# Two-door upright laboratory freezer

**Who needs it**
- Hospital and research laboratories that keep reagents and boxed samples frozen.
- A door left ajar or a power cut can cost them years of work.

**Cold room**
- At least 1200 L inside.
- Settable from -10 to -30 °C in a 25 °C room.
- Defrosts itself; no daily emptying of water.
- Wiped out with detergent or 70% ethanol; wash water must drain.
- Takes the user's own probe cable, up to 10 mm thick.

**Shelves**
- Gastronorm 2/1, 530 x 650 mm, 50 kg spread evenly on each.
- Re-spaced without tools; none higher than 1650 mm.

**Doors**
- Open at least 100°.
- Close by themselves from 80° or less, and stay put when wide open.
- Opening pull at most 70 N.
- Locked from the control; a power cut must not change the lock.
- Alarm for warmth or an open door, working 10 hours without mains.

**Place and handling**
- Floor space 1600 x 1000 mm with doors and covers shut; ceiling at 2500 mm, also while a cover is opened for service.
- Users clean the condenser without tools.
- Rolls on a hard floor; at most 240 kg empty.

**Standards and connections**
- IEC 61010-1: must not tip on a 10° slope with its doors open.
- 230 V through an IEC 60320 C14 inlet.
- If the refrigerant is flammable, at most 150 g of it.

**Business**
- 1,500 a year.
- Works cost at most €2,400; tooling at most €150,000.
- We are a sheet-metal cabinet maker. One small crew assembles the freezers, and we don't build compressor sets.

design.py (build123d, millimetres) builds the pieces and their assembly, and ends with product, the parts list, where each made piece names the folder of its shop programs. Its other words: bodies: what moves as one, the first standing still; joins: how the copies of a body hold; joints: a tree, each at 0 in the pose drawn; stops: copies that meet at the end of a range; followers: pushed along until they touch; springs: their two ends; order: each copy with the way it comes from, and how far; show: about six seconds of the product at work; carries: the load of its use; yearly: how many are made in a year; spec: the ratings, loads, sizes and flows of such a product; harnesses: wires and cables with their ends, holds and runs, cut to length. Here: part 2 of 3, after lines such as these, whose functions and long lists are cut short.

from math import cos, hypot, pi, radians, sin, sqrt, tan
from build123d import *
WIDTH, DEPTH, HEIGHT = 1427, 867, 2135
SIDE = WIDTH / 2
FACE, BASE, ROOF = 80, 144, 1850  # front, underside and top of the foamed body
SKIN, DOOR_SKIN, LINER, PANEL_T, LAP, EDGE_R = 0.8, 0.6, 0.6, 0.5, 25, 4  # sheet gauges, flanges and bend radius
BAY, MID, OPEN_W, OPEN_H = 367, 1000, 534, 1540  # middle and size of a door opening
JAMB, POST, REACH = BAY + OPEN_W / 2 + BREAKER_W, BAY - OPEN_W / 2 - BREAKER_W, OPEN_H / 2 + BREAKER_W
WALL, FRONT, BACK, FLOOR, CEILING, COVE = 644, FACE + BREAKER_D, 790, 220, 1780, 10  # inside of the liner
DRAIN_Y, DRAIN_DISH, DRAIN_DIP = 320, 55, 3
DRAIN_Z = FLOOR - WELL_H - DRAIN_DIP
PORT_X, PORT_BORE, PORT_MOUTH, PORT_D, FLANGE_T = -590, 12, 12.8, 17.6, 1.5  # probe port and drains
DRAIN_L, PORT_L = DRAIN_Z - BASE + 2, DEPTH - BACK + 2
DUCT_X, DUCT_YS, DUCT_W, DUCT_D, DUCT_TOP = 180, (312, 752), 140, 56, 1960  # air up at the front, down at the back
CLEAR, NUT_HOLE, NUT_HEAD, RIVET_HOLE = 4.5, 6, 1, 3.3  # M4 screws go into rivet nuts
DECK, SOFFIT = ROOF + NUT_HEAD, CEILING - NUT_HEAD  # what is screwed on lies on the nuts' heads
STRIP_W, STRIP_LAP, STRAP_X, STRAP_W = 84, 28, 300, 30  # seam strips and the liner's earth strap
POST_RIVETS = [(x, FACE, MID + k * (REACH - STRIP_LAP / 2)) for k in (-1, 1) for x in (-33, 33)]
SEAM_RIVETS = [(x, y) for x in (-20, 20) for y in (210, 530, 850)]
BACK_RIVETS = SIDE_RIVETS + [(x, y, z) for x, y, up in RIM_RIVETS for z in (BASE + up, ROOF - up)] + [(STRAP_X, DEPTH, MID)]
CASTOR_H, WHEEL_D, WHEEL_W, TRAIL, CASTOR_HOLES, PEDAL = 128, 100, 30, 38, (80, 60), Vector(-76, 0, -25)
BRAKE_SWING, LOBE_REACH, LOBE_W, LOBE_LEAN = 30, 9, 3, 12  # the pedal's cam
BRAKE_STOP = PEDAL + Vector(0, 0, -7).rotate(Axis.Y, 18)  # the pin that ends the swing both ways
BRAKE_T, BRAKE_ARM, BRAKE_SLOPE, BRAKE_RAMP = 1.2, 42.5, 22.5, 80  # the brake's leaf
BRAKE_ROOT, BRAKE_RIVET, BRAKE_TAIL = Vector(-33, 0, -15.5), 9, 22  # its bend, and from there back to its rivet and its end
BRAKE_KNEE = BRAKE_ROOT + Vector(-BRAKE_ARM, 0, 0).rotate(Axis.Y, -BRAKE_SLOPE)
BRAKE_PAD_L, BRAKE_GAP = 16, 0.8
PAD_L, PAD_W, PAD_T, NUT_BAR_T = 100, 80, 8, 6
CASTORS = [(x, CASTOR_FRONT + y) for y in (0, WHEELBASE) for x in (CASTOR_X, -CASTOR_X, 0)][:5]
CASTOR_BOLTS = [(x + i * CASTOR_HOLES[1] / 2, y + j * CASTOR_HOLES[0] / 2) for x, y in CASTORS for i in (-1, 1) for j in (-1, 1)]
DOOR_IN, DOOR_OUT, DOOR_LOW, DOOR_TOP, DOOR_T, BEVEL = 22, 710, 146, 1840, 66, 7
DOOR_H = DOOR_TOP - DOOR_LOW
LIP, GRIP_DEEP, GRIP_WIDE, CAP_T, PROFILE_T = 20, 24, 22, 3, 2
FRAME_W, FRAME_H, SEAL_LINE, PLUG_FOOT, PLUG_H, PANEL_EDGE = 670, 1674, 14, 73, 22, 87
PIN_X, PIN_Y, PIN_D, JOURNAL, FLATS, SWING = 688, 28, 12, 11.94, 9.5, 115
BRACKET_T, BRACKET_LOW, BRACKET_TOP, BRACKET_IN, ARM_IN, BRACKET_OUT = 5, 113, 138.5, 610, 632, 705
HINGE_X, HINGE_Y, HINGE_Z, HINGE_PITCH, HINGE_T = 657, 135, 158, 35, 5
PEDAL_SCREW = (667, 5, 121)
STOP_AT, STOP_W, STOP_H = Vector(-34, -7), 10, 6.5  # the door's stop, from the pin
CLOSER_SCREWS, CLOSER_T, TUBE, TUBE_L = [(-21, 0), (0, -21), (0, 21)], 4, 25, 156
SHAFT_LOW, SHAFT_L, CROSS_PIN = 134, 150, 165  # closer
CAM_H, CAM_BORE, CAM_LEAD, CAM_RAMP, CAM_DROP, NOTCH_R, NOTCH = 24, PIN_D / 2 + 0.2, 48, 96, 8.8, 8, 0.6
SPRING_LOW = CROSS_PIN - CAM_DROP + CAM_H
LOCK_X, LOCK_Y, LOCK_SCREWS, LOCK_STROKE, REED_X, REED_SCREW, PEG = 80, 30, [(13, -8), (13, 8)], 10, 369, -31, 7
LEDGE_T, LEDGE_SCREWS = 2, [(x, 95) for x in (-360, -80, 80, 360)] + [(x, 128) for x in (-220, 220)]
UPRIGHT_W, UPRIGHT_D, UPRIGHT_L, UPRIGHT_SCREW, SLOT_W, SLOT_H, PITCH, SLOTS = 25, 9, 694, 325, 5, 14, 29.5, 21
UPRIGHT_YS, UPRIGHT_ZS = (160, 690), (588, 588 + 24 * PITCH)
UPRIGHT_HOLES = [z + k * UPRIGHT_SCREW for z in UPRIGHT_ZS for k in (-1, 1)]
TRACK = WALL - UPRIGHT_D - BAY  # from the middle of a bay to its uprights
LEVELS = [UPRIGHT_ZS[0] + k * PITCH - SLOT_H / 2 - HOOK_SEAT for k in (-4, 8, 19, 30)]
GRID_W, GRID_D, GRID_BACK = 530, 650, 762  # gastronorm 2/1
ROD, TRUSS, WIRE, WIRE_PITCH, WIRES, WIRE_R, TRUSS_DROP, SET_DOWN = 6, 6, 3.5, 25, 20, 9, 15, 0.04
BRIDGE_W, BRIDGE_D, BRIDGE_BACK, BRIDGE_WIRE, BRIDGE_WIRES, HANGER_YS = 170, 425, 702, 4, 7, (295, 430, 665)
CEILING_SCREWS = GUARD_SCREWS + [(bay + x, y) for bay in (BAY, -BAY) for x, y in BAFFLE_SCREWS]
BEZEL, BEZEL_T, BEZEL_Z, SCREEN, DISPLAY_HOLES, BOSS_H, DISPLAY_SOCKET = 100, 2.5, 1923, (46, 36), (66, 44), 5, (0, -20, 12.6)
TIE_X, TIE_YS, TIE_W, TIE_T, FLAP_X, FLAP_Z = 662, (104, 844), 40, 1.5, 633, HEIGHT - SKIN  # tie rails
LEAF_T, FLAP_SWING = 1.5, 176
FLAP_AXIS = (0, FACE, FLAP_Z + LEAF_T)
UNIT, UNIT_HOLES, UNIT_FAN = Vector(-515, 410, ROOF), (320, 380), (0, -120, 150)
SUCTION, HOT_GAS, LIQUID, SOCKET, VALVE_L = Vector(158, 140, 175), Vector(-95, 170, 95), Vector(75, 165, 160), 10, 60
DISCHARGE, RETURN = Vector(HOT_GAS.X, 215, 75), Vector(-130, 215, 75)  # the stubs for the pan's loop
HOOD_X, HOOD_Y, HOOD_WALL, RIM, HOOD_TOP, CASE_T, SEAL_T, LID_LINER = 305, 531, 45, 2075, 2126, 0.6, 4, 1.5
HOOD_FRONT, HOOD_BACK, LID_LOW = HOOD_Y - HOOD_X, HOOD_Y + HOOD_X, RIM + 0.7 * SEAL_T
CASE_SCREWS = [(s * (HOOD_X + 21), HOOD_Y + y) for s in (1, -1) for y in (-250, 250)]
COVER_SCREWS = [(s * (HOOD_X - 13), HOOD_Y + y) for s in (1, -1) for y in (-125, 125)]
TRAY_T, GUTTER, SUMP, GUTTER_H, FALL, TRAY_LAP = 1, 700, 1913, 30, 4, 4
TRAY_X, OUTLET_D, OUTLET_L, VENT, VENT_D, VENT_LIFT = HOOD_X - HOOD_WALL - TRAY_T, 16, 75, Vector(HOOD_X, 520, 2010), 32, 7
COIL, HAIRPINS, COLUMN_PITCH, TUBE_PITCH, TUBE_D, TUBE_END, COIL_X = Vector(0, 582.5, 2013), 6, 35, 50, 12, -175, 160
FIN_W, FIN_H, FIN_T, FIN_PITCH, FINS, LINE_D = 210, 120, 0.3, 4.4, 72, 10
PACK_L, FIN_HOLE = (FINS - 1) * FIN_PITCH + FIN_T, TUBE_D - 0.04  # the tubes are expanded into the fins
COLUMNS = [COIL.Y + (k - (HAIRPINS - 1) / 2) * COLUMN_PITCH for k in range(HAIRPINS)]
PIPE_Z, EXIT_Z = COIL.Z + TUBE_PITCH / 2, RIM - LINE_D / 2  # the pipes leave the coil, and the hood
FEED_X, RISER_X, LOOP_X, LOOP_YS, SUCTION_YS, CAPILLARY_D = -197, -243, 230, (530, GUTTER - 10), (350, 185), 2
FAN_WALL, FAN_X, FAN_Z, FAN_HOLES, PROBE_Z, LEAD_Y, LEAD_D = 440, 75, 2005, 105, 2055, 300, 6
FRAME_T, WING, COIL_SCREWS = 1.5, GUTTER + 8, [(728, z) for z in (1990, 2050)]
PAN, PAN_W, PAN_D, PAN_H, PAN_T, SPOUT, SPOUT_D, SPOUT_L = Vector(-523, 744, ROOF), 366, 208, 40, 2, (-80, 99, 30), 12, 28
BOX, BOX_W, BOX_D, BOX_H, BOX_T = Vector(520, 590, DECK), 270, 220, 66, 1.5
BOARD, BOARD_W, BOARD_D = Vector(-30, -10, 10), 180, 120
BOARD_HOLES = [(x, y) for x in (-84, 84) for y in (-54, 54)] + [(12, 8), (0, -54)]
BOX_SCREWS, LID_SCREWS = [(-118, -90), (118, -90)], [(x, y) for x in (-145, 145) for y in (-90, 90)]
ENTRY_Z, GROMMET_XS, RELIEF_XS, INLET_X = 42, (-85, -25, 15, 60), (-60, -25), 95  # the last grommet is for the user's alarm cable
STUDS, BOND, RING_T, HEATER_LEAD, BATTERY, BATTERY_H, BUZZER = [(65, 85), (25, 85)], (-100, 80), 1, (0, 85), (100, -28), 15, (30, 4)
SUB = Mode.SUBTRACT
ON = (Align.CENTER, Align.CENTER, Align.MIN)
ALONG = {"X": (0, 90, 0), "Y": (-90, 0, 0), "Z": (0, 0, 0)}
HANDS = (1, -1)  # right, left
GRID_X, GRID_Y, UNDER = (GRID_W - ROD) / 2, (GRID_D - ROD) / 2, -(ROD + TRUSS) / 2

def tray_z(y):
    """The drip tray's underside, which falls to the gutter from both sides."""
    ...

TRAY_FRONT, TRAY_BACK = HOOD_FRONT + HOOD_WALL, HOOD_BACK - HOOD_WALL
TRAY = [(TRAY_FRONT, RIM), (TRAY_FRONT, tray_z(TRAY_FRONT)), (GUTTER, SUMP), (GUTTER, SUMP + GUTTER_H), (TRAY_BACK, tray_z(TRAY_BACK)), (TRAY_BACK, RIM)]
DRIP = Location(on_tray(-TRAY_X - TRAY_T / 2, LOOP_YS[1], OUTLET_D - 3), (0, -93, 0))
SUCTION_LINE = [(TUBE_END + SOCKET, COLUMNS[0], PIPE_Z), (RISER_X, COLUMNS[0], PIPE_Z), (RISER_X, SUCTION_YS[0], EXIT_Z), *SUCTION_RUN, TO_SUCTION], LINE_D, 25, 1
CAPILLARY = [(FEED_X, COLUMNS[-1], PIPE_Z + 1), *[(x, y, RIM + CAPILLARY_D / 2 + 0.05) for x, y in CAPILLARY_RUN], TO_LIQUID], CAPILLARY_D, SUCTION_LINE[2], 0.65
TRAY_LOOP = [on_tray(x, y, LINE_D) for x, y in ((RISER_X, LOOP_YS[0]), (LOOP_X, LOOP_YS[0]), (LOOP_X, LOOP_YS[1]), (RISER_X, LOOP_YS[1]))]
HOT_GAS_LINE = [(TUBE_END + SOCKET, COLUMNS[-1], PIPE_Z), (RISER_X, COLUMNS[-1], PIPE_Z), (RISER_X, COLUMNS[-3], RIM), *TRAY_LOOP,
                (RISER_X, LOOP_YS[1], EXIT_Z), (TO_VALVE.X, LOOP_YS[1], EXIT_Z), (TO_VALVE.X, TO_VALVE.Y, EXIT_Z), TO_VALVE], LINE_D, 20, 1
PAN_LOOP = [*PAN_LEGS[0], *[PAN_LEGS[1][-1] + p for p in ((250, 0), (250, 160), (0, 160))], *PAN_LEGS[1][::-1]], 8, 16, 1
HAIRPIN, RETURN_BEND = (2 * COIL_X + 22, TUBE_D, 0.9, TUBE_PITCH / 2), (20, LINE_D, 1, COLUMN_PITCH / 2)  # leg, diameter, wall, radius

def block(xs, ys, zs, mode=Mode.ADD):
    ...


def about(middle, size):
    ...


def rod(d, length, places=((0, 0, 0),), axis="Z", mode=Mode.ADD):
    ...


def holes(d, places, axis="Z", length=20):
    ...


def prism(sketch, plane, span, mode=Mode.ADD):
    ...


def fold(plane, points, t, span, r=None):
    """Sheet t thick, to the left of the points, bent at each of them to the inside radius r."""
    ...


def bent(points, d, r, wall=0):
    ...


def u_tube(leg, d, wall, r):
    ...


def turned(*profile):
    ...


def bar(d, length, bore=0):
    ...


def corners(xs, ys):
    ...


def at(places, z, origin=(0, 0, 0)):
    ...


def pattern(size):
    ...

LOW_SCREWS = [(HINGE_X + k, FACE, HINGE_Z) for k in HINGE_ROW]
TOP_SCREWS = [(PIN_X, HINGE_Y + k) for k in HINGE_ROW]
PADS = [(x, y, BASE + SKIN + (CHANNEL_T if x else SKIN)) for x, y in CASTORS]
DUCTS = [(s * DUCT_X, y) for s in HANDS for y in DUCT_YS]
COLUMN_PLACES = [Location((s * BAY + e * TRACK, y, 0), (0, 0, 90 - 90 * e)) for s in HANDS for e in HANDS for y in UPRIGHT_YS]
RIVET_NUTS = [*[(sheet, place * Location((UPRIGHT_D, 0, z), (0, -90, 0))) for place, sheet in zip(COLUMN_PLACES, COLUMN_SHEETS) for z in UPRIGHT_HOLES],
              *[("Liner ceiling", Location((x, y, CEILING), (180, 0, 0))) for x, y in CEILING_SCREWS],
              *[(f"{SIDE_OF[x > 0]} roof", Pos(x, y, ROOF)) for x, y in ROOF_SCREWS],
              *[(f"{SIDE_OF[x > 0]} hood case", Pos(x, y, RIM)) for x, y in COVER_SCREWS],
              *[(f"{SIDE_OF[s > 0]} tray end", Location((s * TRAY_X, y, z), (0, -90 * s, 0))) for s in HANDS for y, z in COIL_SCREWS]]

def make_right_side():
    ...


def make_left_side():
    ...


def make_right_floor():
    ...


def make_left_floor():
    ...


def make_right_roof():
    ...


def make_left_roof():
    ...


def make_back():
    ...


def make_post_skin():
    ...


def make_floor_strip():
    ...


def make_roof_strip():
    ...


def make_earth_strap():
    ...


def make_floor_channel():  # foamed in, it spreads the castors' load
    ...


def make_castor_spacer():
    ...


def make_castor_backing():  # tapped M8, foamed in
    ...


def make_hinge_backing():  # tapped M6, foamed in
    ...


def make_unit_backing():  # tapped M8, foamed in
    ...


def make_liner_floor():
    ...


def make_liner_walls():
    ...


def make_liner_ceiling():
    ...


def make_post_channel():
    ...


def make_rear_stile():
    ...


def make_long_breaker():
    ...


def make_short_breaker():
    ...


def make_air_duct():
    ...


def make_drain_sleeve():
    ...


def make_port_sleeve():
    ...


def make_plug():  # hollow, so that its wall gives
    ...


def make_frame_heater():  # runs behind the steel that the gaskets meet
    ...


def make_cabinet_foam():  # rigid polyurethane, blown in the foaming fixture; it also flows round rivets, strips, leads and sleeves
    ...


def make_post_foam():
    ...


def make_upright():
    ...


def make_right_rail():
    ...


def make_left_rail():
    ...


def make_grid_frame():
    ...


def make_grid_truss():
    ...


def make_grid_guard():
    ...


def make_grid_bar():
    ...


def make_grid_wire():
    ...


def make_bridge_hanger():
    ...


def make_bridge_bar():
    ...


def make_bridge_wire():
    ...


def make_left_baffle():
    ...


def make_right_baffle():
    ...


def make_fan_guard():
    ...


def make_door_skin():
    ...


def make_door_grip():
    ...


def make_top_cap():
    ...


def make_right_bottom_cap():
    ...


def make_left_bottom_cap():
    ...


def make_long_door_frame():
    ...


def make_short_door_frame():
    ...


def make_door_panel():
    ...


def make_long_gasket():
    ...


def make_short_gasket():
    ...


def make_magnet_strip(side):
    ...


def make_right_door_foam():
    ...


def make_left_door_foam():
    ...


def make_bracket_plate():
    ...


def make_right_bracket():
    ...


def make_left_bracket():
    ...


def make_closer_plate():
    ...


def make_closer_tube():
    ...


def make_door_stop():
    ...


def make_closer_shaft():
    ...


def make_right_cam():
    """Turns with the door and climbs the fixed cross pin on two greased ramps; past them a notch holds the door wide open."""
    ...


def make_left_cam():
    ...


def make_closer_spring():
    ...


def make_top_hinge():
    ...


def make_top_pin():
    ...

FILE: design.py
# ---- Fascia

def make_fascia():  # its corner seams are welded and ground
    inner = SIDE - BEVEL - 3
    with BuildPart() as part:
        fold(Plane.XY, [(-SIDE, FACE + 2.1), (-SIDE, BEVEL), (BEVEL - SIDE, 0), (SIDE - BEVEL, 0), (SIDE, BEVEL), (SIDE, FACE + 2.1)], SKIN, (ROOF + 2 * SKIN, HEIGHT - 2 * SKIN), EDGE_R)
        fold(Plane.YZ, [(FACE - 4, HEIGHT), (0, HEIGHT), (0, ROOF), (10, ROOF)], SKIN, (-inner, inner))
        block(about(0, WIDTH - 3), (BEVEL + 1, FACE - 4), (FLAP_Z, HEIGHT))
        block(about(0, 80), (0, SKIN), about(BEZEL_Z, 58), SUB)
    return part.part


def make_tie_rail():
    with BuildPart() as part:
        fold(Plane.YZ, [(TIE_W / 2, -20), (TIE_W / 2, 0), (-TIE_W / 2, 0)], TIE_T, about(0, 2 * TIE_X + 24))
        holes(CLEAR, [(TIE_X, 0), (-TIE_X, 0)])
    return part.part


def make_flap_leaf(way):
    """Half of a weld-on lift-off hinge: way 1 has the pin and lies on the rail, way -1 has the socket and lies under the fascia's top."""
    zs = (-LEAF_T, 0) if way > 0 else (-2 * LEAF_T, -LEAF_T)
    with BuildPart() as part:
        block((0, -12 * way), (0, 22 * way), zs)
        block((-12, 12), (4 * way, 22 * way), zs)
        rod(6.2, 12, [(-6 - 6 * way, 0, 0)], "X")
        rod(3 if way > 0 else 3.1, 11, axis="X", mode=Mode.ADD if way > 0 else SUB)
    return part.part


def make_bezel():
    with BuildPart() as part:
        with BuildSketch():
            RectangleRounded(BEZEL, BEZEL, 1.5)
            RectangleRounded(*SCREEN, 0.5, mode=SUB)
        extrude(amount=-BEZEL_T)
        with GridLocations(*DISPLAY_HOLES, 2, 2):
            Cone(2.6, 2.5, BOSS_H, align=ON)
        rod(1.8, BOSS_H + 1, at(pattern(DISPLAY_HOLES), -0.6), mode=SUB)
    return part.part


def make_display():
    with BuildPart() as part:
        block(about(0, 74), about(0, 52), (BOSS_H, BOSS_H + 1.6))
        block(about(0, 58), about(0, 43), (0, BOSS_H))
        block(about(0, SCREEN[0] - 0.6), about(0, SCREEN[1] - 0.6), (0.3 - BEZEL_T, 0))
        block(about(0, 10), about(DISPLAY_SOCKET[1], 4.6), (BOSS_H, DISPLAY_SOCKET[2]))  # JST PH 4
        block(about(0, 9), about(DISPLAY_SOCKET[1], 3.6), about(DISPLAY_SOCKET[2], 9), SUB)
        holes(2.5, pattern(DISPLAY_HOLES))
    return part.part


def make_lock_ledge():
    with BuildPart() as part:
        with BuildSketch() as outline:
            Polygon(*corners(about(0, 800), (14, 138)), align=None)
            fillet(outline.vertices(), 4)
        extrude(amount=LEDGE_T)
        holes(8.4, [(s * x, LOCK_Y) for s in HANDS for x in (LOCK_X, REED_X)])
        holes(3.4, SENSOR_SCREWS)
        holes(CLEAR, LEDGE_SCREWS)
    return part.part


SENSOR_SCREWS = [(s * (LOCK_X + x), LOCK_Y + y) for s in HANDS for x, y in LOCK_SCREWS] + [(s * (REED_X + REED_SCREW), LOCK_Y) for s in HANDS]


def make_lock_body():
    with BuildPart() as part:
        block((-12, 18), (-14, 14), (0, 45))
        rod(8.1, 31, mode=SUB)
        rod(3, 8, at(LOCK_SCREWS, 0), mode=SUB)
    return part.part


def make_lock_bolt():  # its taper finds a strike that is 5 mm off
    return turned((0, 0), (1.5, 0), (4, 4), (4, 40), (0, 40))


def make_reed_switch():
    with BuildPart() as part:
        block((REED_SCREW - 7, 10), (-7, 7), (0, 10))
        rod(7, PEG + NUT_HEAD + LEDGE_T, [(0, 0, -PEG - NUT_HEAD - LEDGE_T)])
        rod(3, 8, [(REED_SCREW, 0, 0)], mode=SUB)
    return part.part


# ---- Cooling

def hood_openings(play):
    """The relief valve's hole, and notches in the rim, where pipes and leads are bedded in butyl putty."""
    for d, place, plane, wall in ((LINE_D, LOOP_YS[1], Plane.YZ, -HOOD_X), (LINE_D, RISER_X, Plane.XZ, HOOD_FRONT), (LEAD_D, LEAD_Y, Plane.YZ, HOOD_X)):
        with BuildSketch(mode=Mode.PRIVATE) as notch, Locations((place, RIM)):
            SlotOverall(2 * d + play, d + play, rotation=90)
        prism(notch.sketch, plane, about(wall, 2 * HOOD_WALL + 4), SUB)
    holes(VENT_D + play / 4, [VENT], "X", 2 * HOOD_WALL + 4)


def hood_case(turn):
    """Half of the vapour-tight skin round the evaporator: a side with its foot and top flange, an end, and a lap."""
    x, t = HOOD_X, CASE_T
    with BuildPart() as half:
        fold(Plane.XY, [(x, -x), (x, x), (t - x, x), (t - x, x - 20)], t, (DECK + 2 * t, RIM - 2 * t))
        fold(Plane.XZ, [(x + 30, DECK + t), (x, DECK + t), (x, SUMP)], t, about(0, 560))
        fold(Plane.XZ, [(x, SUMP), (x, RIM), (x - 26, RIM)], t, about(0, 290))
        block(about(0, 2 * x - 10), (x - t, x), (ROOF, RIM))
    with BuildPart() as part:
        add(half.part.moved(Location((0, HOOD_Y), turn)))
        hood_openings(2)
        holes(OUTLET_D + 3, [(-x, LOOP_YS[1], DRIP.position.Z - 3)], "X")
        holes(CLEAR, at(CASE_SCREWS, DECK))
        holes(NUT_HOLE, at(COVER_SCREWS, RIM))
    return part.part


def make_right_hood_case():
    return hood_case(0)


def make_left_hood_case():
    return hood_case(180)


def make_drip_tray():  # it lines the hood; the ducts stand up through it
    with BuildPart() as part:
        fold(Plane.YZ, TRAY, TRAY_T, (-TRAY_X, TRAY_X))
        with BuildSketch(*[Location((x, y, tray_z(y)), (FALL if y > GUTTER else -FALL, 0, 0)) for x, y in DUCTS]):
            RectangleRounded(DUCT_W + 2, DUCT_D + 2, 2 * PROFILE_T + 1)
        extrude(amount=3, both=True, mode=SUB)
        with BuildSketch(Plane.XZ.offset(-TRAY_FRONT)), Locations((RISER_X, RIM)):
            SlotOverall(2 * LINE_D + 2, LINE_D + 2, rotation=90)
        extrude(amount=3, both=True, mode=SUB)
    return part.part


def tray_end(s):
    with BuildPart() as part:
        block((s * TRAY_X, s * (TRAY_X + TRAY_T)), (TRAY_FRONT - TRAY_LAP, TRAY_BACK + TRAY_LAP), (SUMP - TRAY_LAP, RIM))
        hood_openings(2)
        holes(OUTLET_D + 0.2, [DRIP.position], "X")
        holes(NUT_HOLE, [(s * TRAY_X, y, z) for y, z in COIL_SCREWS], "X")
    return part.part


def make_right_tray_end():
    return tray_end(1)


def make_left_tray_end():
    return tray_end(-1)


def make_drain_pipe():
    return bar(OUTLET_D, OUTLET_L, OUTLET_D - 2)


def make_drain_valve():  # its lips let water out and no room air in; they are drawn open
    return bent([(0, 0, OUTLET_L - 15), (0, 0, OUTLET_L + 24), (-25, 0, OUTLET_L + 24)], OUTLET_D + 3.5, 14, 2)


def make_relief_valve():
    r = VENT_D / 2
    with BuildPart() as part:
        add(turned((r - 2, -HOOD_WALL - 5), (r, -HOOD_WALL - 5), (r, 0), (r + 12, 0), (r + 12, 10), (r - 2, 10), (r - 2, 1), (10, 1), (10, -1), (r - 2, -1)))
        for s in HANDS:  # the stem's guides
            block(about(0, 6), about(0, VENT_D - 2), about(s * (VENT_LIFT + 2), 2))
        Hole(1.6)
    return part.part


def make_relief_disc():  # sprung into the seat; suction or pressure moves it out
    with BuildPart() as part:
        Cylinder(9.9, 2)
        Cylinder(1.5, 2 * VENT_LIFT + 20)
    return part.part


def make_hood_foam():  # poured between roof, case and tray
    with BuildPart() as part:
        block(about(0, 2 * (HOOD_X - CASE_T)), about(HOOD_Y, 2 * (HOOD_X - CASE_T)), (ROOF, RIM))
        with BuildSketch(Plane.YZ):
            Polygon(*TRAY, align=None)
        extrude(amount=TRAY_X + TRAY_T, both=True, mode=SUB)
        with Locations(*at(DUCTS, ROOF)):
            Box(DUCT_W, DUCT_D, DUCT_TOP - ROOF, align=ON, mode=SUB)
        hood_openings(0)
        holes(OUTLET_D, [(-HOOD_X, LOOP_YS[1], DRIP.position.Z - 1)], "X", 2 * HOOD_WALL)
    return part.part


def make_hood_seal():
    with BuildPart() as part:
        block(about(0, 2 * HOOD_X), about(HOOD_Y, 2 * HOOD_X), (0, SEAL_T))
        block(about(0, 2 * TRAY_X), about(HOOD_Y, 2 * TRAY_X), (0, SEAL_T), SUB)
        holes(10, COVER_SCREWS)
    return part.part


def make_hood_cover():
    x, t = HOOD_X, CASE_T
    with BuildPart() as part:
        fold(Plane.YZ, [(HOOD_BACK, LID_LOW), (HOOD_BACK, HOOD_TOP), (HOOD_FRONT, HOOD_TOP), (HOOD_FRONT, LID_LOW)], t, about(0, 2 * x - 4))
        fold(Plane.XZ, [(x, LID_LOW), (x, HOOD_TOP), (-x, HOOD_TOP), (-x, LID_LOW)], t, about(HOOD_Y, 2 * x - 4))
        holes(CLEAR, at(COVER_SCREWS, HOOD_TOP))
    return part.part


def lid_layer(play, zs):
    with BuildPart() as part:
        block(about(0, 2 * (HOOD_X - CASE_T) - play), about(HOOD_Y, 2 * (HOOD_X - CASE_T) - play), zs)
        holes(6, at(COVER_SCREWS, LID_LOW), length=120)
    return part.part


def make_lid_liner():
    return lid_layer(0.6, (LID_LOW, LID_LOW + LID_LINER))


def make_lid_foam():
    return lid_layer(0, (LID_LOW + LID_LINER, HOOD_TOP - CASE_T))


def pan_form(inset):
    with BuildPart() as form:
        with BuildSketch(Plane.XY.offset(PAN_H)):
            RectangleRounded(PAN_W - 2 * inset, PAN_D - 2 * inset, 16 - inset)
        extrude(amount=inset - PAN_H, taper=6)
        fillet(form.edges().group_by(Axis.Z)[0], 6 - inset)
    return form.part


def make_water_pan():
    with BuildPart() as part:
        add(pan_form(0))
        add(pan_form(PAN_T), mode=SUB)
        holes(SPOUT_D, [SPOUT], "Y")
    return part.part


def make_overflow_spout():  # spills behind the cabinet, clear of the roof
    return bar(SPOUT_D, SPOUT_L, SPOUT_D - 3)


def make_pan_loop():  # the compressor's hot gas evaporates the melt water
    return bent(*PAN_LOOP)


def make_fin_pack():
    with BuildPart() as part:
        with Locations(*[(0, 0, k * FIN_PITCH) for k in range(FINS)]):
            Box(FIN_W, FIN_H, FIN_T, align=ON)
        with GridLocations(COLUMN_PITCH, TUBE_PITCH, HAIRPINS, 2):  # each fin's collars reach the next
            Cylinder(FIN_HOLE / 2 + FIN_T, PACK_L, align=ON)
            Hole(FIN_HOLE / 2)
    return part.part


def make_coil_frame():  # its wings reach the hood's walls, so that all air passes the coil
    t, back = FRAME_T, WING + 32
    half = [(TRAY_X - NUT_HEAD - t, back), (TRAY_X - NUT_HEAD - t, WING + t), (COIL_X, WING + t), (COIL_X, FAN_WALL + t)]
    front, low, shelf = [tray_z(y) + TRAY_T + 1 for y in (FAN_WALL, GUTTER - 17, back)]
    with BuildPart() as part:
        fold(Plane.XY, half + [(-x, y) for x, y in half[::-1]], t, (SUMP, RIM + 2))
        with BuildSketch(Plane.YZ):  # the lower edge follows the tray
            Polygon((0, ROOF), (back, ROOF), (back, shelf), (GUTTER - 17, shelf), (GUTTER - 17, low), (FAN_WALL + 10, front), (0, front), align=None)
            with Locations(TRAY_LOOP[0][1:]), Locations((0, -LINE_D / 2)):  # and holds the hot-gas loop down on it
                SlotOverall(2 * LINE_D + 0.4, LINE_D + 0.4, rotation=90)
        extrude(amount=HOOD_X, both=True, mode=SUB)
        holes(TUBE_D + 0.2, [(0, y, z) for y in COLUMNS for z in about(COIL.Z, TUBE_PITCH)], "X", 2 * HOOD_X)
        holes(CLEAR, [(0, y, z) for y, z in COIL_SCREWS], "X", 2 * HOOD_X)
        holes(115, [(s * FAN_X, FAN_WALL, FAN_Z) for s in HANDS], "Y")
        holes(5.4, FAN_SCREWS, "Y")
        holes(8, [(0, FAN_WALL, PROBE_Z)], "Y")
    return part.part


FAN_SCREWS = [(s * FAN_X + x, FAN_WALL + FRAME_T, FAN_Z + z) for s in HANDS for x, z in pattern((FAN_HOLES, FAN_HOLES))]


def make_hairpin():
    return u_tube(*HAIRPIN)


def make_return_bend():
    return u_tube(*RETURN_BEND)


def make_suction_line():
    return bent(*SUCTION_LINE)


def make_hot_gas_line():
    with BuildPart() as part:
        add(bent(*HOT_GAS_LINE))
        rod(CAPILLARY_D + 0.05, 10, [(FEED_X, COLUMNS[-1], PIPE_Z)], mode=SUB)  # the capillary feeds in here
    return part.part


def make_capillary():
    return bent(*CAPILLARY)


def make_defrost_limit():
    with BuildPart() as part:
        rod(LINE_D + 1, 16, [(-8, 0, 0)], "X")  # spring clip
        rod(20, 14, [(0, -18, 0)], "Y")
        holes(LINE_D, [(0, 0, 0)], "X", 30)
        block(about(0, 20), (0, LINE_D), about(0, LINE_D - 1), SUB)
    return part.part


def make_hot_gas_valve():
    with BuildPart() as part:
        rod(13, VALVE_L)
        block((-10, 10), (-9, 12), about(VALVE_L / 2, 24))
        rod(32, 38, [(0, 12, VALVE_L / 2)], "Y")  # coil
        rod(5, VALVE_L, mode=SUB)
        holes(LINE_D + 0.1, [(0, 0, 0), (0, 0, VALVE_L)], length=2 * SOCKET)
    return part.part


def make_unit_frame():
    x, y, z = UNIT_FAN
    with BuildPart() as part:
        fold(Plane.XZ, [(-175, 0), (-143, 0), (-143, 18), (143, 18), (143, 0), (175, 0)], 2, (-220, 220))
        holes(8.5, pattern(UNIT_HOLES))
        block((-135, 135), (-212, -152), (20, 280))  # condenser
        with Locations((0, -212, z)), GridLocations(12, 0, 21, 1):
            Box(6, 120, 240, mode=SUB)
        with Locations(Location((x, -152, z), ALONG["Y"])):  # shroud
            add(bar(250, 50, 246))
        with BuildSketch(Plane((x, y + 15, z), z_dir=(0, 1, 0))):  # finger guard
            for r in range(117, 40, -8):
                Circle(r)
                Circle(r - 2, mode=SUB)
            Rectangle(248, 8)
            Rectangle(8, 248)
        extrude(amount=3)
        rod(76, 45, [(x, y + 15, z)], "Y")  # fan motor
        rod(6, 30, [(x, y - 12, z)], "Y")
    return part.part


def make_rotor(d, hub, width, bore):
    with BuildPart() as part:
        with PolarLocations(d / 4 + hub / 8, 5), Locations(Rotation(32, 0, 0)):
            Box(d / 2 - hub / 4 - 8, 1.7 * width, 1.5)
        Cylinder(hub / 2, width)
        Hole(bore / 2)
    return part.part


def make_compressor():
    with BuildPart() as part:
        with BuildSketch(Plane((0, 37, 36))):
            SlotOverall(220, 170)
        extrude(amount=200)
        fillet(part.edges().group_by(Axis.Z)[0] + part.edges().group_by(Axis.Z)[-1], 28)
        block((-105, 105), (-43, 117), (33, 37))
        rod(20, 13, at(pattern((188, 138)), 20, (0, 37, 0)))  # rubber mounts
        block((-31, 31), (108, 148), (132, 188))  # terminal box with starter and overload cut-out
    return part.part


def make_unit_pipes():
    x, y, z = DISCHARGE
    inlet, outlet = SUCTION - (0, 0, 27), SUCTION - (30, 0, 27)
    with BuildPart() as part:
        add(bent([(-110, 37, z), (-130, 37, z), (-130, 115, z), (x, 150, z), DISCHARGE], LINE_D, 12, 0.95))
        rod(LINE_D, HOT_GAS.Z - z - 3, [(x, HOT_GAS.Y, z + 3)])  # hot-gas tee
        rod(7, HOT_GAS.Z - z, [(x, HOT_GAS.Y, z)], mode=SUB)
        add(bent([RETURN, RETURN - (0, 55), (-162, 128, z), (-162, -168, z), (-135, -168, z)], LINE_D, 12, 0.95))
        add(bent([(-135, -168, 45), (-162, -168, 45), (-162, LIQUID.Y, 45), (LIQUID.X, LIQUID.Y, 45), LIQUID], 6, 12, 1.95))
        rod(20, 90, [(-162, 50, 45)], "Y")  # filter-drier
        with Locations((inlet + outlet) / 2):  # suction accumulator, 0.3 L
            add(turned((0, -128), (30, -128), (30, 2), (0, 2), (0, 0), (28, 0), (28, -126), (0, -126)))
        holes(LINE_D + 1, [inlet, outlet])
        rod(TUBE_D, 27, [inlet])
        rod(LINE_D + 0.2, 27, [inlet], mode=SUB)
        add(bent([outlet, outlet + (0, 0, 32), (outlet.X, 37, outlet.Z + 32), (110, 37, outlet.Z + 32)], TUBE_D, 15, 0.9))
    return part.part


def make_fan_frame():
    with BuildPart() as part:
        with BuildSketch():
            RectangleRounded(120, 120, 6)
            Circle(57.5, mode=SUB)
            with GridLocations(FAN_HOLES, FAN_HOLES, 2, 2):
                Circle(2.15, mode=SUB)
        extrude(amount=25)
        with PolarLocations(0, 2, 0, 180):  # struts
            Box(117, 5, 3, align=ON)
        rod(44, 4)
        rod(4, 22)
    return part.part


# ---- Electrics

def make_box_base():
    y = BOX_D / 2
    with BuildPart() as part:
        fold(Plane.YZ, [(-y, BOX_H - 2), (-y, 0), (y, 0), (y, BOX_H - 2)], BOX_T, about(0, BOX_W - 4))
        Box(BOX_W + 36, BOX_D - 4 * BOX_T, BOX_T, align=ON)
        holes(CLEAR, BOX_SCREWS + LID_SCREWS)
        holes(4.2, [(BOARD.X + u, BOARD.Y + v) for u, v in BOARD_HOLES])
        holes(4, STUDS)
        holes(20, [HEATER_LEAD])
        holes(32, [BOND])
        holes(16, [(x, -y, ENTRY_Z) for x in GROMMET_XS], "Y")  # each plug passes its grommet
        holes(12, [(x, y, ENTRY_Z) for x in RELIEF_XS], "Y")
        block(about(INLET_X, 27.5), about(y, 4), about(ENTRY_Z, 32), SUB)  # IEC 60320 C14 inlet
    return part.part


def make_box_lid():
    x, top = BOX_W / 2 - BOX_T, BOX_H - BOX_T
    with BuildPart() as part:
        fold(Plane.XZ, [(-x - 19, BOX_T), (-x, BOX_T), (-x, top), (x, top), (x, BOX_T), (x + 19, BOX_T)], SKIN, about(0, BOX_D))
        holes(CLEAR, LID_SCREWS)
        with Locations(BOARD + (*BUZZER, top - BOARD.Z)), GridLocations(5, 5, 4, 4):
            Hole(1.25)
    return part.part


def make_board():
    with BuildPart() as part:
        Box(BOARD_W, BOARD_D, 1.6, align=ON)
        holes(3.2, BOARD_HOLES)
    return part.part


def make_inlet():
    with BuildPart() as part:
        Box(31, 36, 3, align=ON)
        block(about(0, 27.1), about(0, 31.6), (-24, 0))
        with BuildSketch(Plane.XZ):  # snaps
            Polygon((-14.4, -BOX_T - 0.1), (-13.3, -8), (13.3, -8), (14.4, -BOX_T - 0.1), align=None)
        extrude(amount=4, both=True)
        with BuildSketch(Plane.XY.offset(3)), Locations((0, 5)):
            Polygon((-12.3, -8.3), (12.3, -8.3), (12.3, 3.3), (7.3, 8.3), (-7.3, 8.3), (-12.3, 3.3), align=None)
        extrude(amount=-16.5, mode=SUB)
        with BuildSketch(Plane.XY.offset(3)), Locations((0, -10.2)):  # drawer for the T5A fuse
            Rectangle(24, 8)
            Rectangle(23, 7, mode=SUB)
        extrude(amount=-1.5, mode=SUB)
        for x, y, tip in ((-7, 3, -1.5), (7, 3, -1.5), (0, 7, 1.5)):  # the earth pin makes first
            block(about(x, 2), about(y, 4), (-14, tip))
            block(about(x, 0.8), about(y, 6.3), (-32, -24))
    return part.part


def make_battery():
    with BuildPart() as part:
        Box(52, 102, BATTERY_H, align=ON)
        fillet(part.edges().filter_by(Axis.X), 4)
    return part.part


def make_grommet(hole, bore, t=BOX_T):
    a, b, c = bore / 2, hole / 2, hole / 2 + 2
    return turned((a, -t - 2), (b, -t - 2), (b + 1, -t), (b, -t), (b, 0), (c, 0), (c, 2), (a, 2))


def make_tie_mount():
    with BuildPart() as part:
        Box(19, 19, 1.5, align=ON)
        Box(9, 5, 4.5, align=ON)
        block((-2, 2), (-3, 3), (1.5, 3.2), SUB)
    return part.part


# ---- Castors and fasteners

AXLE, HUB, FORK_T = (-TRAIL, 0, WHEEL_D / 2 - CASTOR_H), 38, 2.5
EAR = [(-63, -19), (-84, -19), (-84, -36), (-59, -41)]  # carries the pedal's pin and its stop


def make_castor_plate():
    with BuildPart() as part:
        with BuildSketch():
            RectangleRounded(100, 85, 7.5)
        extrude(amount=-3)
        holes(9, pattern(CASTOR_HOLES))
        add(turned((0, -3), (0, -18.5), (6, -18.5), (9, -15.7), (6, -15.7), (6, -7.9), (29, -7.9), (23, -3)))  # ball race and king pin
    return part.part


def make_castor_fork(braked):
    with BuildPart() as part:
        fold(Plane.YZ, [(-HUB / 2, -100), (-HUB / 2, -15.5), (HUB / 2, -15.5), (HUB / 2, -100)], FORK_T, (-90, 40), 3.5)
        with BuildSketch(Plane.XZ) as outline:
            Polygon((32, -13), (-32, -13), *(EAR if braked else []), (-TRAIL - 12, AXLE[2] - 13), (-TRAIL + 6, AXLE[2] - 13), (32, -23), align=None)
            fillet(outline.vertices().group_by(Axis.Y)[0], 10)
            if braked:
                fillet(outline.vertices().group_by(Axis.X)[0], 4)
        extrude(amount=30, both=True, mode=Mode.INTERSECT)
        block((-90, -32), about(0, HUB), (-30, 0), SUB)
        add(turned((0, -13), (32, -13), (29, -8), (0, -8)))
        holes(12.2, [(0, 0, -10)])
        rod(10, HUB + 20, [Vector(AXLE) - (0, HUB / 2 + 10, 0)], "Y")
        with BuildSketch(*[Plane(AXLE, z_dir=(0, s, 0)).offset(HUB / 2 + FORK_T) for s in HANDS]):  # the axle's head and nut
            RegularPolygon(8, 6, major_radius=False)
        extrude(amount=6.5)
        if braked:
            rod(5, HUB + 6, [PEDAL - (0, HUB / 2 + 3, 0)], "Y")
            rod(4, HUB + 6, [BRAKE_STOP - (0, HUB / 2 + 3, 0)], "Y")
            rod(5, BRAKE_T, [BRAKE_ROOT + (BRAKE_RIVET, 0, -BRAKE_T)])  # the leaf's rivet and its head
            rod(9, 2, [BRAKE_ROOT + (BRAKE_RIVET, 0, -BRAKE_T - 2)])
    return part.part


def make_castor_wheel():
    with BuildPart() as part:
        Cylinder(WHEEL_D / 2, WHEEL_W)
        fillet(part.edges().filter_by(GeomType.CIRCLE), 7)
        holes(66, [(0, 0, z) for z in about(0, WHEEL_W)], length=14)
        Cylinder(11, HUB - 0.4)
        Hole(5.1)
    return part.part


def make_castor_pedal():
    with BuildPart() as part:
        fold(Plane.XZ, [(12, 2.6), (0, 1.3), (-35, -7)], 2.6, about(0, HUB - 1))
        rod(8, HUB - 1, [(0, 0.5 - HUB / 2, 0)], "Y")
        with BuildSketch(Plane.XZ):  # the cam, case-hardened and greased: it climbs the leaf's knee and rests past centre
            with PolarLocations(LOBE_REACH / 2, 1, LOBE_LEAN - 90):
                SlotCenterToCenter(LOBE_REACH, LOBE_W)
        extrude(amount=WHEEL_W / 2, both=True)
        holes(5.2, [(0, 0, 0)], "Y", 50)
    return part.part


def make_brake_leaf():  # bent soft, then hardened; free, its knee stands 0.5 higher, so it presses on the cam
    lip = BRAKE_KNEE + Vector(-4, 0, 0).rotate(Axis.Y, -BRAKE_RAMP)
    with BuildPart() as part:
        fold(Plane.XZ, [(p.X, p.Z) for p in (BRAKE_ROOT + (BRAKE_TAIL, 0, 0), BRAKE_ROOT, BRAKE_KNEE, lip)], BRAKE_T, about(0, WHEEL_W), 1.5 * BRAKE_T)
        holes(5.1, [BRAKE_ROOT + (BRAKE_RIVET, 0, 0)])
    return part.part


def make_brake_pad():  # 70 Shore A, bonded under the leaf; the cam squeezes it on the wheel's tread
    with BuildPart() as part:
        with Locations(Location(BRAKE_KNEE, (0, -BRAKE_SLOPE, 0)) * Pos(2, 0, -BRAKE_T)):
            Box(BRAKE_PAD_L, WHEEL_W, 6, align=(Align.MIN, Align.CENTER, Align.MAX))
        holes(WHEEL_D + 2 * BRAKE_GAP, [AXLE], "Y", HUB)
    return part.part


def make_screw(d, length, head, height, socket=0):
    """Button head with a hexagon socket, or pan head with a cross recess."""
    with BuildPart() as part:
        rod(head, height)
        fillet(part.edges().sort_by(Axis.Z)[-1], height * (0.8 if socket else 0.5))
        with BuildSketch(Plane.XY.offset(height)):
            if socket:
                RegularPolygon(socket / 2, 6, major_radius=False)
            else:
                Rectangle(head / 2, d / 5)
                Rectangle(d / 5, head / 2)
        extrude(amount=-0.6 * height, mode=SUB)
        rod(d, length, [(0, 0, -length)])
    return part.part


def make_bolt(length):
    with BuildPart() as part:
        with BuildSketch():
            RegularPolygon(6.5, 6, major_radius=False)
        extrude(amount=5.3)
        rod(8, length, [(0, 0, -length)])
    return part.part


def make_nut(d, flats, height):
    with BuildPart() as part:
        with BuildSketch():
            RegularPolygon(flats / 2, 6, major_radius=False)
            Circle(d / 2, mode=SUB)
        extrude(amount=height)
    return part.part


def make_rivet_nut():
    r = NUT_HOLE / 2
    return turned((0, -14), (r, -14), (r, 0), (4.5, 0), (4.5, NUT_HEAD), (2.35, NUT_HEAD), (2.35, -5.5), (2, -5.5), (2, -13), (0, -13))


def make_rivet():  # as set, with its mandrel
    grip = 2 * SKIN
    return turned((0, -grip - 4), (1.6, -grip - 4), (2.3, -grip - 1.2), (2.3, -grip), (1.6, -grip), (1.6, 0), (3.35, 0), (3.35, 0.45), (2.1, 1.05), (1, 1.3), (1, 0.4), (0, 0.4))


def make_bond_stud():
    return turned((0, 0), (2.75, 0), (2.75, 1), (2, 1), (2, 12), (0, 12))


def make_cross_pin():
    return turned((0, 0), (2.3, 0), (2.5, 0.8), (2.5, 19.7), (2.2, 20), (0, 20))


def make_bush():
    return turned((6, -8), (6.7, -8), (7, -7.5), (7, 0), (10, 0), (10, 1), (6.3, 1), (6, 0.7))


# ---- Places

UP, DOWN, FORWARD, REARWARD, RIGHTWARD, LEFTWARD = Rot(0, 0, 0), Rot(180, 0, 0), Rot(90, 0, 0), Rot(-90, 0, 0), Rot(0, 90, 0), Rot(0, -90, 0)


def put(piece, places, way=UP):
    return [Location(tuple(p)) * way * piece for p in places]


def pair(x, y, z):
    return [(x, y, z), (-x, y, z)]


def turned_over(piece, x, y, z):
    """On the right, and end over end on the left."""
    return [Pos(x, y, z) * piece, Pos(-x, y, z) * Rot(0, 180, 0) * piece]


def framed(piece, y, across, angles):
    """Two opposite sides of a frame round each opening."""
    return [Pos(s * BAY, y, MID) * Rot(0, a, 0) * Pos(-across / 2, 0, 0) * piece for s in HANDS for a in angles]


def each(places, pieces):
    return [place * piece for place in places for piece in pieces]


LONG, SHORT = (0, 180), (90, 270)
CASTOR_PLACES = [Location((x, y, CASTOR_H), (0, 0, 90)) for x, y in CASTORS]
GRIDS = [Pos(s * BAY, GRID_BACK - GRID_D / 2, z + ROD / 2) for s in HANDS for z in LEVELS]
BRIDGES = [Pos(0, 0, z) for z in LEVELS]
CLOSER_HOLES = [(s * (PIN_X + x), PIN_Y + y) for s in HANDS for x, y in CLOSER_SCREWS]
ON_BEZEL = Pos(0, 0, BEZEL_Z) * REARWARD
FANS = pair(FAN_X, FAN_WALL, FAN_Z)
COIL_PROBE, LIMIT = (0, FAN_WALL - 10, PROBE_Z), Vector(FEED_X, COLUMNS[0], PIPE_Z)
OUTLETS, RELIEFS = [list(BOX + (x, -BOX_D / 2, ENTRY_Z)) for x in GROMMET_XS], [BOX + (x, BOX_D / 2, ENTRY_Z) for x in RELIEF_XS]
UNDER_RAIL = FLAP_Z - TIE_T

MOUNTS = [Location((x, y, z), (flip, 0, turn)) for x, y, z, flip, turn in [
    (435, 400, ROOF, 0, 90), (495, 380, ROOF, 0, 90), (495, 180, ROOF, 0, 90), *[(x, 72, DECK + LEDGE_T, 0, 0) for x in (230, 0, -230)],
    (535, 380, ROOF, 0, 90), (535, 220, ROOF, 0, 90), (400, 100, UNDER_RAIL, 180, 0), (220, 100, UNDER_RAIL, 180, 0), (70, 45, FLAP_Z, 180, 0),
    (380, 850, ROOF, 0, 0), (90, 850, ROOF, 0, 0), (-200, 850, ROOF, 0, 0), *[(x, TRAY_FRONT + TRAY_T, PROBE_Z, -90, 0) for x in (180, 50, -110)]]]

if __name__ == "__main__":
    bush, sheet_screw, hinge_screw, small_screw = make_bush(), make_screw(4, 12, 8, 3.1), make_screw(6, 12, 10.5, 3.3, 4), make_screw(3, 8, 5.6, 2.4)
    rivet, washer, elbow = make_rivet(), bar(18, 1.6, 6.4), make_return_bend()
    assembly = Compound(children=[
        Pos() * make_right_floor(),  # Right floor
        Pos() * make_left_floor(),  # Left floor
        Pos() * make_right_side(),  # Right side
        Pos() * make_left_side(),  # Left side
        Pos() * make_right_roof(),  # Right roof
        Pos() * make_left_roof(),  # Left roof
        Pos() * make_back(),  # Back
        Pos() * make_post_skin(),  # Post skin
        Pos() * make_floor_strip(),  # Floor strip
        Pos() * make_roof_strip(),  # Roof strip
        Pos(STRAP_X, 0, MID) * make_earth_strap(),  # Earth strap
        *put(rivet, at(SEAM_RIVETS, BASE), DOWN),  # Floor rivet
        *put(rivet, at(SEAM_RIVETS, ROOF)),  # Roof rivet
        *put(rivet, POST_RIVETS, FORWARD),  # Post rivet
        *put(rivet, BACK_RIVETS, REARWARD),  # Back rivet
        Pos() * make_liner_floor(),  # Liner floor
        Pos() * make_liner_walls(),  # Liner walls
        Pos() * make_liner_ceiling(),  # Liner ceiling
        Pos() * make_post_channel(),  # Post channel
        Pos() * make_rear_stile(),  # Rear stile
        Pos() * make_cabinet_foam(),  # Cabinet foam
        Pos() * make_post_foam(),  # Post foam
        Pos() * make_frame_heater(),  # Frame heater
        *framed(make_long_breaker(), FACE, JAMB - POST, LONG),  # Long breaker
        *framed(make_short_breaker(), FACE, 2 * REACH, SHORT),  # Short breaker
        *put(make_air_duct(), at(DUCTS, CEILING + LINER)),  # Air duct
        *put(make_drain_sleeve(), pair(BAY, DRAIN_Y, DRAIN_Z)),  # Drain sleeve
        Pos(PORT_X, BACK, MID) * FORWARD * make_port_sleeve(),  # Port sleeve
        *put(make_plug(), pair(BAY, DRAIN_Y, DRAIN_Z + FLANGE_T)),  # Plug
        Pos(PORT_X, BACK + PORT_L, MID) * REARWARD * make_plug(),  # Plug
        *put(make_floor_channel(), at(CASTORS[:2], BASE + SKIN)),  # Floor channel
        *put(make_castor_backing(), PADS, Rot(0, 0, 90)),  # Castor backing
        *put(make_hinge_backing(), pair(HINGE_X, FACE + SKIN, HINGE_Z), REARWARD),  # Hinge backing
        *put(make_hinge_backing(), pair(PIN_X, HINGE_Y, ROOF - SKIN - NUT_BAR_T), Rot(0, 0, 90)),  # Hinge backing
        *put(make_unit_backing(), [UNIT + (0, y, -SKIN - PAD_T) for y in about(0, UNIT_HOLES[1])]),  # Unit backing
        *each([place for _, place in RIVET_NUTS], [make_rivet_nut()]),  # Rivet nut

        *each(CASTOR_PLACES, [make_castor_spacer()]),  # Castor spacer
        *each(CASTOR_PLACES[:2], [make_castor_plate()]),  # Braked castor plate
        *each(CASTOR_PLACES[:2], [make_castor_fork(True)]),  # Braked castor fork
        *each(CASTOR_PLACES[:2], put(make_castor_wheel(), [AXLE], FORWARD)),  # Braked castor wheel
        *each(CASTOR_PLACES[:2], put(make_castor_pedal(), [PEDAL])),  # Brake pedal
        *each(CASTOR_PLACES[:2], [make_brake_leaf()]),  # Brake leaf
        *each(CASTOR_PLACES[:2], [make_brake_pad()]),  # Brake pad
        *each(CASTOR_PLACES[2:], [make_castor_plate()]),  # Castor plate
        *each(CASTOR_PLACES[2:], [make_castor_fork(False)]),  # Castor fork
        *each(CASTOR_PLACES[2:], put(make_castor_wheel(), [AXLE], FORWARD)),  # Castor wheel
        *put(make_bolt(30), at(CASTOR_BOLTS, CASTOR_H - 3), DOWN),  # Castor bolt

        *each(COLUMN_PLACES, put(make_upright(), [(0, 0, z) for z in UPRIGHT_ZS])),  # Upright
        *each(COLUMN_PLACES, put(bar(8, UPRIGHT_D - 1 - NUT_HEAD, 4.3), [(1, 0, z) for z in UPRIGHT_HOLES], RIGHTWARD)),  # Upright sleeve
        *each(COLUMN_PLACES, put(make_screw(4, 20, 8, 3.1), [(0, 0, z) for z in UPRIGHT_HOLES], LEFTWARD)),  # Upright screw
        *put(make_right_rail(), [(s * BAY + TRACK, 0, z) for s in HANDS for z in LEVELS]),  # Right rail
        *put(make_left_rail(), [(s * BAY - TRACK, 0, z) for s in HANDS for z in LEVELS]),  # Left rail
        *each(GRIDS, [make_grid_frame()]),  # Grid frame
        *each(GRIDS, put(make_grid_truss(), [(0, -GRID_Y, 0), (0, GRID_Y, 0)])),  # Grid truss
        *each(GRIDS, put(make_grid_guard(), [(0, GRID_Y, 0)])),  # Grid guard
        *each(GRIDS, put(make_grid_bar(), [(0, y, 0) for y in about(0, GRID_D / 3)])),  # Grid bar
        *each(GRIDS, put(make_grid_wire(), [((k - (WIRES - 1) / 2) * WIRE_PITCH, GRID_D / 2, (ROD + WIRE) / 2 - SET_DOWN) for k in range(WIRES)], FORWARD)),  # Grid wire
        *each(BRIDGES, put(make_bridge_hanger(), [(0, y, 0) for y in HANGER_YS])),  # Bridge hanger
        *each(BRIDGES, put(make_bridge_bar(), [(-BRIDGE_W / 2, y, ROD / 2) for y in (BRIDGE_BACK - 3, BRIDGE_BACK - BRIDGE_D + 3)], RIGHTWARD)),  # Bridge bar
        *each(BRIDGES, put(make_bridge_wire(), [((k - (BRIDGE_WIRES - 1) / 2) * WIRE_PITCH, BRIDGE_BACK, ROD + BRIDGE_WIRE / 2 - SET_DOWN) for k in range(BRIDGE_WIRES)], FORWARD)),  # Bridge wire
        Pos(BAY, 0, 0) * make_right_baffle(),  # Right baffle
        Pos(-BAY, 0, 0) * make_left_baffle(),  # Left baffle
        Pos(0, 0, SOFFIT) * make_fan_guard(),  # Fan guard
        *put(sheet_screw, at(CEILING_SCREWS, SOFFIT - LINER), DOWN),  # Ceiling screw

        *turned_over(make_door_skin(), 0, 0, DOOR_LOW + DOOR_H / 2),  # Door skin
        *turned_over(make_door_grip(), 0, 0, DOOR_LOW + DOOR_H / 2),  # Door grip
        *turned_over(make_top_cap(), 0, 0, DOOR_TOP - CAP_T / 2),  # Top cap
        Pos(0, 0, DOOR_LOW) * make_right_bottom_cap(),  # Right bottom cap
        Pos(0, 0, DOOR_LOW) * make_left_bottom_cap(),  # Left bottom cap
        Pos() * make_right_door_foam(),  # Right door foam
        Pos() * make_left_door_foam(),  # Left door foam
        *framed(make_long_door_frame(), DOOR_T, FRAME_W, LONG),  # Long door frame
        *framed(make_short_door_frame(), DOOR_T, FRAME_H, SHORT),  # Short door frame
        *put(make_door_panel(), pair(BAY, DOOR_T + PLUG_H - PROFILE_T - PANEL_T / 2, MID)),  # Door panel
        *framed(make_long_gasket(), DOOR_T, FRAME_W, LONG),  # Long gasket
        *framed(make_short_gasket(), DOOR_T, FRAME_H, SHORT),  # Short gasket
        *framed(make_magnet_strip(FRAME_H), DOOR_T, FRAME_W, LONG),  # Long magnet strip
        *framed(make_magnet_strip(FRAME_W), DOOR_T, FRAME_H, SHORT),  # Short magnet strip
        *put(bar(10, CAP_T), pair(REED_X, LOCK_Y, DOOR_TOP - CAP_T)),  # Switch magnet
        Pos() * make_right_bracket(),  # Right bracket
        Pos() * make_left_bracket(),  # Left bracket
        *[Location((0, FACE - BRACKET_T / 2, 0), (0, 0, turn)) * make_bracket_plate() for turn in (0, 180)],  # Bracket plate
        *put(hinge_screw, [(s * x, y - BRACKET_T, z) for s in HANDS for x, y, z in LOW_SCREWS], FORWARD),  # Bracket screw
        *put(make_screw(5, 8, 9.5, 2.75, 3), pair(*PEDAL_SCREW), FORWARD),  # Pedal screw
        *turned_over(make_closer_plate(), PIN_X, PIN_Y, DOOR_LOW - CLOSER_T / 2),  # Closer plate
        *put(make_closer_tube(), pair(PIN_X, PIN_Y, DOOR_LOW)),  # Closer tube
        *put(make_door_stop(), pair(*STOP_AT + (PIN_X, PIN_Y, BRACKET_TOP))),  # Door stop
        *put(make_closer_shaft(), pair(PIN_X, PIN_Y, SHAFT_LOW)),  # Closer shaft
        *put(make_cross_pin(), [(s * PIN_X - 10, PIN_Y, CROSS_PIN) for s in HANDS], RIGHTWARD),  # Cross pin
        Pos(PIN_X, PIN_Y, CROSS_PIN - CAM_DROP) * make_right_cam(),  # Right cam
        Pos(-PIN_X, PIN_Y, CROSS_PIN - CAM_DROP) * make_left_cam(),  # Left cam
        *put(make_closer_spring(), pair(PIN_X, PIN_Y, SPRING_LOW)),  # Closer spring
        *put(washer, pair(PIN_X, PIN_Y, SHAFT_LOW + SHAFT_L)),  # Seat washer
        *put(hinge_screw, pair(PIN_X, PIN_Y, SHAFT_LOW + SHAFT_L + 1.6)),  # Seat screw
        *put(washer, pair(PIN_X, PIN_Y, BRACKET_TOP - BRACKET_T), DOWN),  # Hub washer
        *put(hinge_screw, pair(PIN_X, PIN_Y, BRACKET_TOP - BRACKET_T - 1.6), DOWN),  # Hub screw
        *put(bar(24, 2.5, 13), pair(PIN_X, PIN_Y, BRACKET_TOP)),  # Thrust washer
        *put(bush, pair(PIN_X, PIN_Y, DOOR_LOW - CLOSER_T), DOWN),  # Lower bush
        *put(bush, pair(PIN_X, PIN_Y, DOOR_TOP)),  # Upper bush
        *put(make_screw(5, 12, 9.5, 2.75, 3), at(CLOSER_HOLES, DOOR_LOW - CLOSER_T), DOWN),  # Closer screw
        *put(make_nut(5, 8, 4.7), at(CLOSER_HOLES, DOOR_LOW + CAP_T)),  # Closer nut
        *put(make_top_hinge(), pair(PIN_X, 0, ROOF)),  # Top hinge
        *put(make_top_pin(), pair(PIN_X, PIN_Y, ROOF)),  # Top pin
        *put(hinge_screw, pair(PIN_X, PIN_Y, ROOF + HINGE_T)),  # Pin screw
        *put(hinge_screw, [(s * x, y, ROOF + HINGE_T) for s in HANDS for x, y in TOP_SCREWS]),  # Top hinge screw

        Pos() * make_fascia(),  # Fascia
        *put(make_tie_rail(), [(0, y, FLAP_Z) for y in TIE_YS]),  # Tie rail
        *put(sheet_screw, [p for y in TIE_YS for p in pair(TIE_X, y, HEIGHT)]),  # Rail screw
        *put(make_nut(4, 7, 3.2), [p for y in TIE_YS for p in pair(TIE_X, y, UNDER_RAIL)], DOWN),  # Rail nut
        *put(make_flap_leaf(1), pair(FLAP_X, *FLAP_AXIS[1:])),  # Pin leaf
        *put(make_flap_leaf(-1), pair(FLAP_X, *FLAP_AXIS[1:])),  # Socket leaf
        ON_BEZEL * make_bezel(),  # Bezel
        ON_BEZEL * make_display(),  # Display
        *each([ON_BEZEL], put(make_screw(2.2, 6.5, 4.2, 1.8), at(pattern(DISPLAY_HOLES), BOSS_H + 1.6))),  # Display screw
        Pos(0, 0, DECK) * make_lock_ledge(),  # Lock ledge
        *put(sheet_screw, at(LEDGE_SCREWS, DECK + LEDGE_T)),  # Ledge screw
        *[Location((s * LOCK_X, LOCK_Y, DECK + LEDGE_T), (0, 0, 90 - 90 * s)) * make_lock_body() for s in HANDS],  # Lock body
        *put(make_lock_bolt(), pair(LOCK_X, LOCK_Y, ROOF - PEG)),  # Lock bolt
        *[Location((s * REED_X, LOCK_Y, DECK + LEDGE_T), (0, 0, 90 - 90 * s)) * make_reed_switch() for s in HANDS],  # Reed switch
        *put(small_screw, at(SENSOR_SCREWS, DECK), DOWN),  # Sensor screw

        Pos(UNIT) * make_unit_frame(),  # Condenser
        Pos(UNIT + UNIT_FAN) * FORWARD * make_rotor(230, 48, 22, 6.1),  # Condenser fan
        Pos(UNIT) * make_compressor(),  # Compressor
        Pos(UNIT) * make_unit_pipes(),  # Unit pipes
        *put(make_bolt(12), at(pattern(UNIT_HOLES), 2, UNIT)),  # Unit bolt
        Pos(UNIT + HOT_GAS - (0, 0, SOCKET)) * make_hot_gas_valve(),  # Hot gas valve
        Pos() * make_right_hood_case(),  # Right hood case
        Pos() * make_left_hood_case(),  # Left hood case
        *put(sheet_screw, at(CASE_SCREWS, DECK + CASE_T)),  # Case screw
        Pos() * make_hood_foam(),  # Hood foam
        Pos(0, 0, RIM) * make_hood_seal(),  # Hood seal
        Pos() * make_lid_liner(),  # Lid liner
        Pos() * make_lid_foam(),  # Lid foam
        Pos() * make_hood_cover(),  # Hood cover
        *put(make_screw(4, 60, 8, 3.1), at(COVER_SCREWS, HOOD_TOP)),  # Cover screw
        Pos(VENT) * RIGHTWARD * make_relief_valve(),  # Relief valve
        Pos(VENT) * RIGHTWARD * make_relief_disc(),  # Relief disc
        Pos() * make_drip_tray(),  # Drip tray
        Pos() * make_right_tray_end(),  # Right tray end
        Pos() * make_left_tray_end(),  # Left tray end
        DRIP * make_drain_pipe(),  # Drain pipe
        DRIP * make_drain_valve(),  # Drain valve
        Pos(PAN) * make_water_pan(),  # Water pan
        Pos(PAN + SPOUT) * REARWARD * make_overflow_spout(),  # Overflow spout
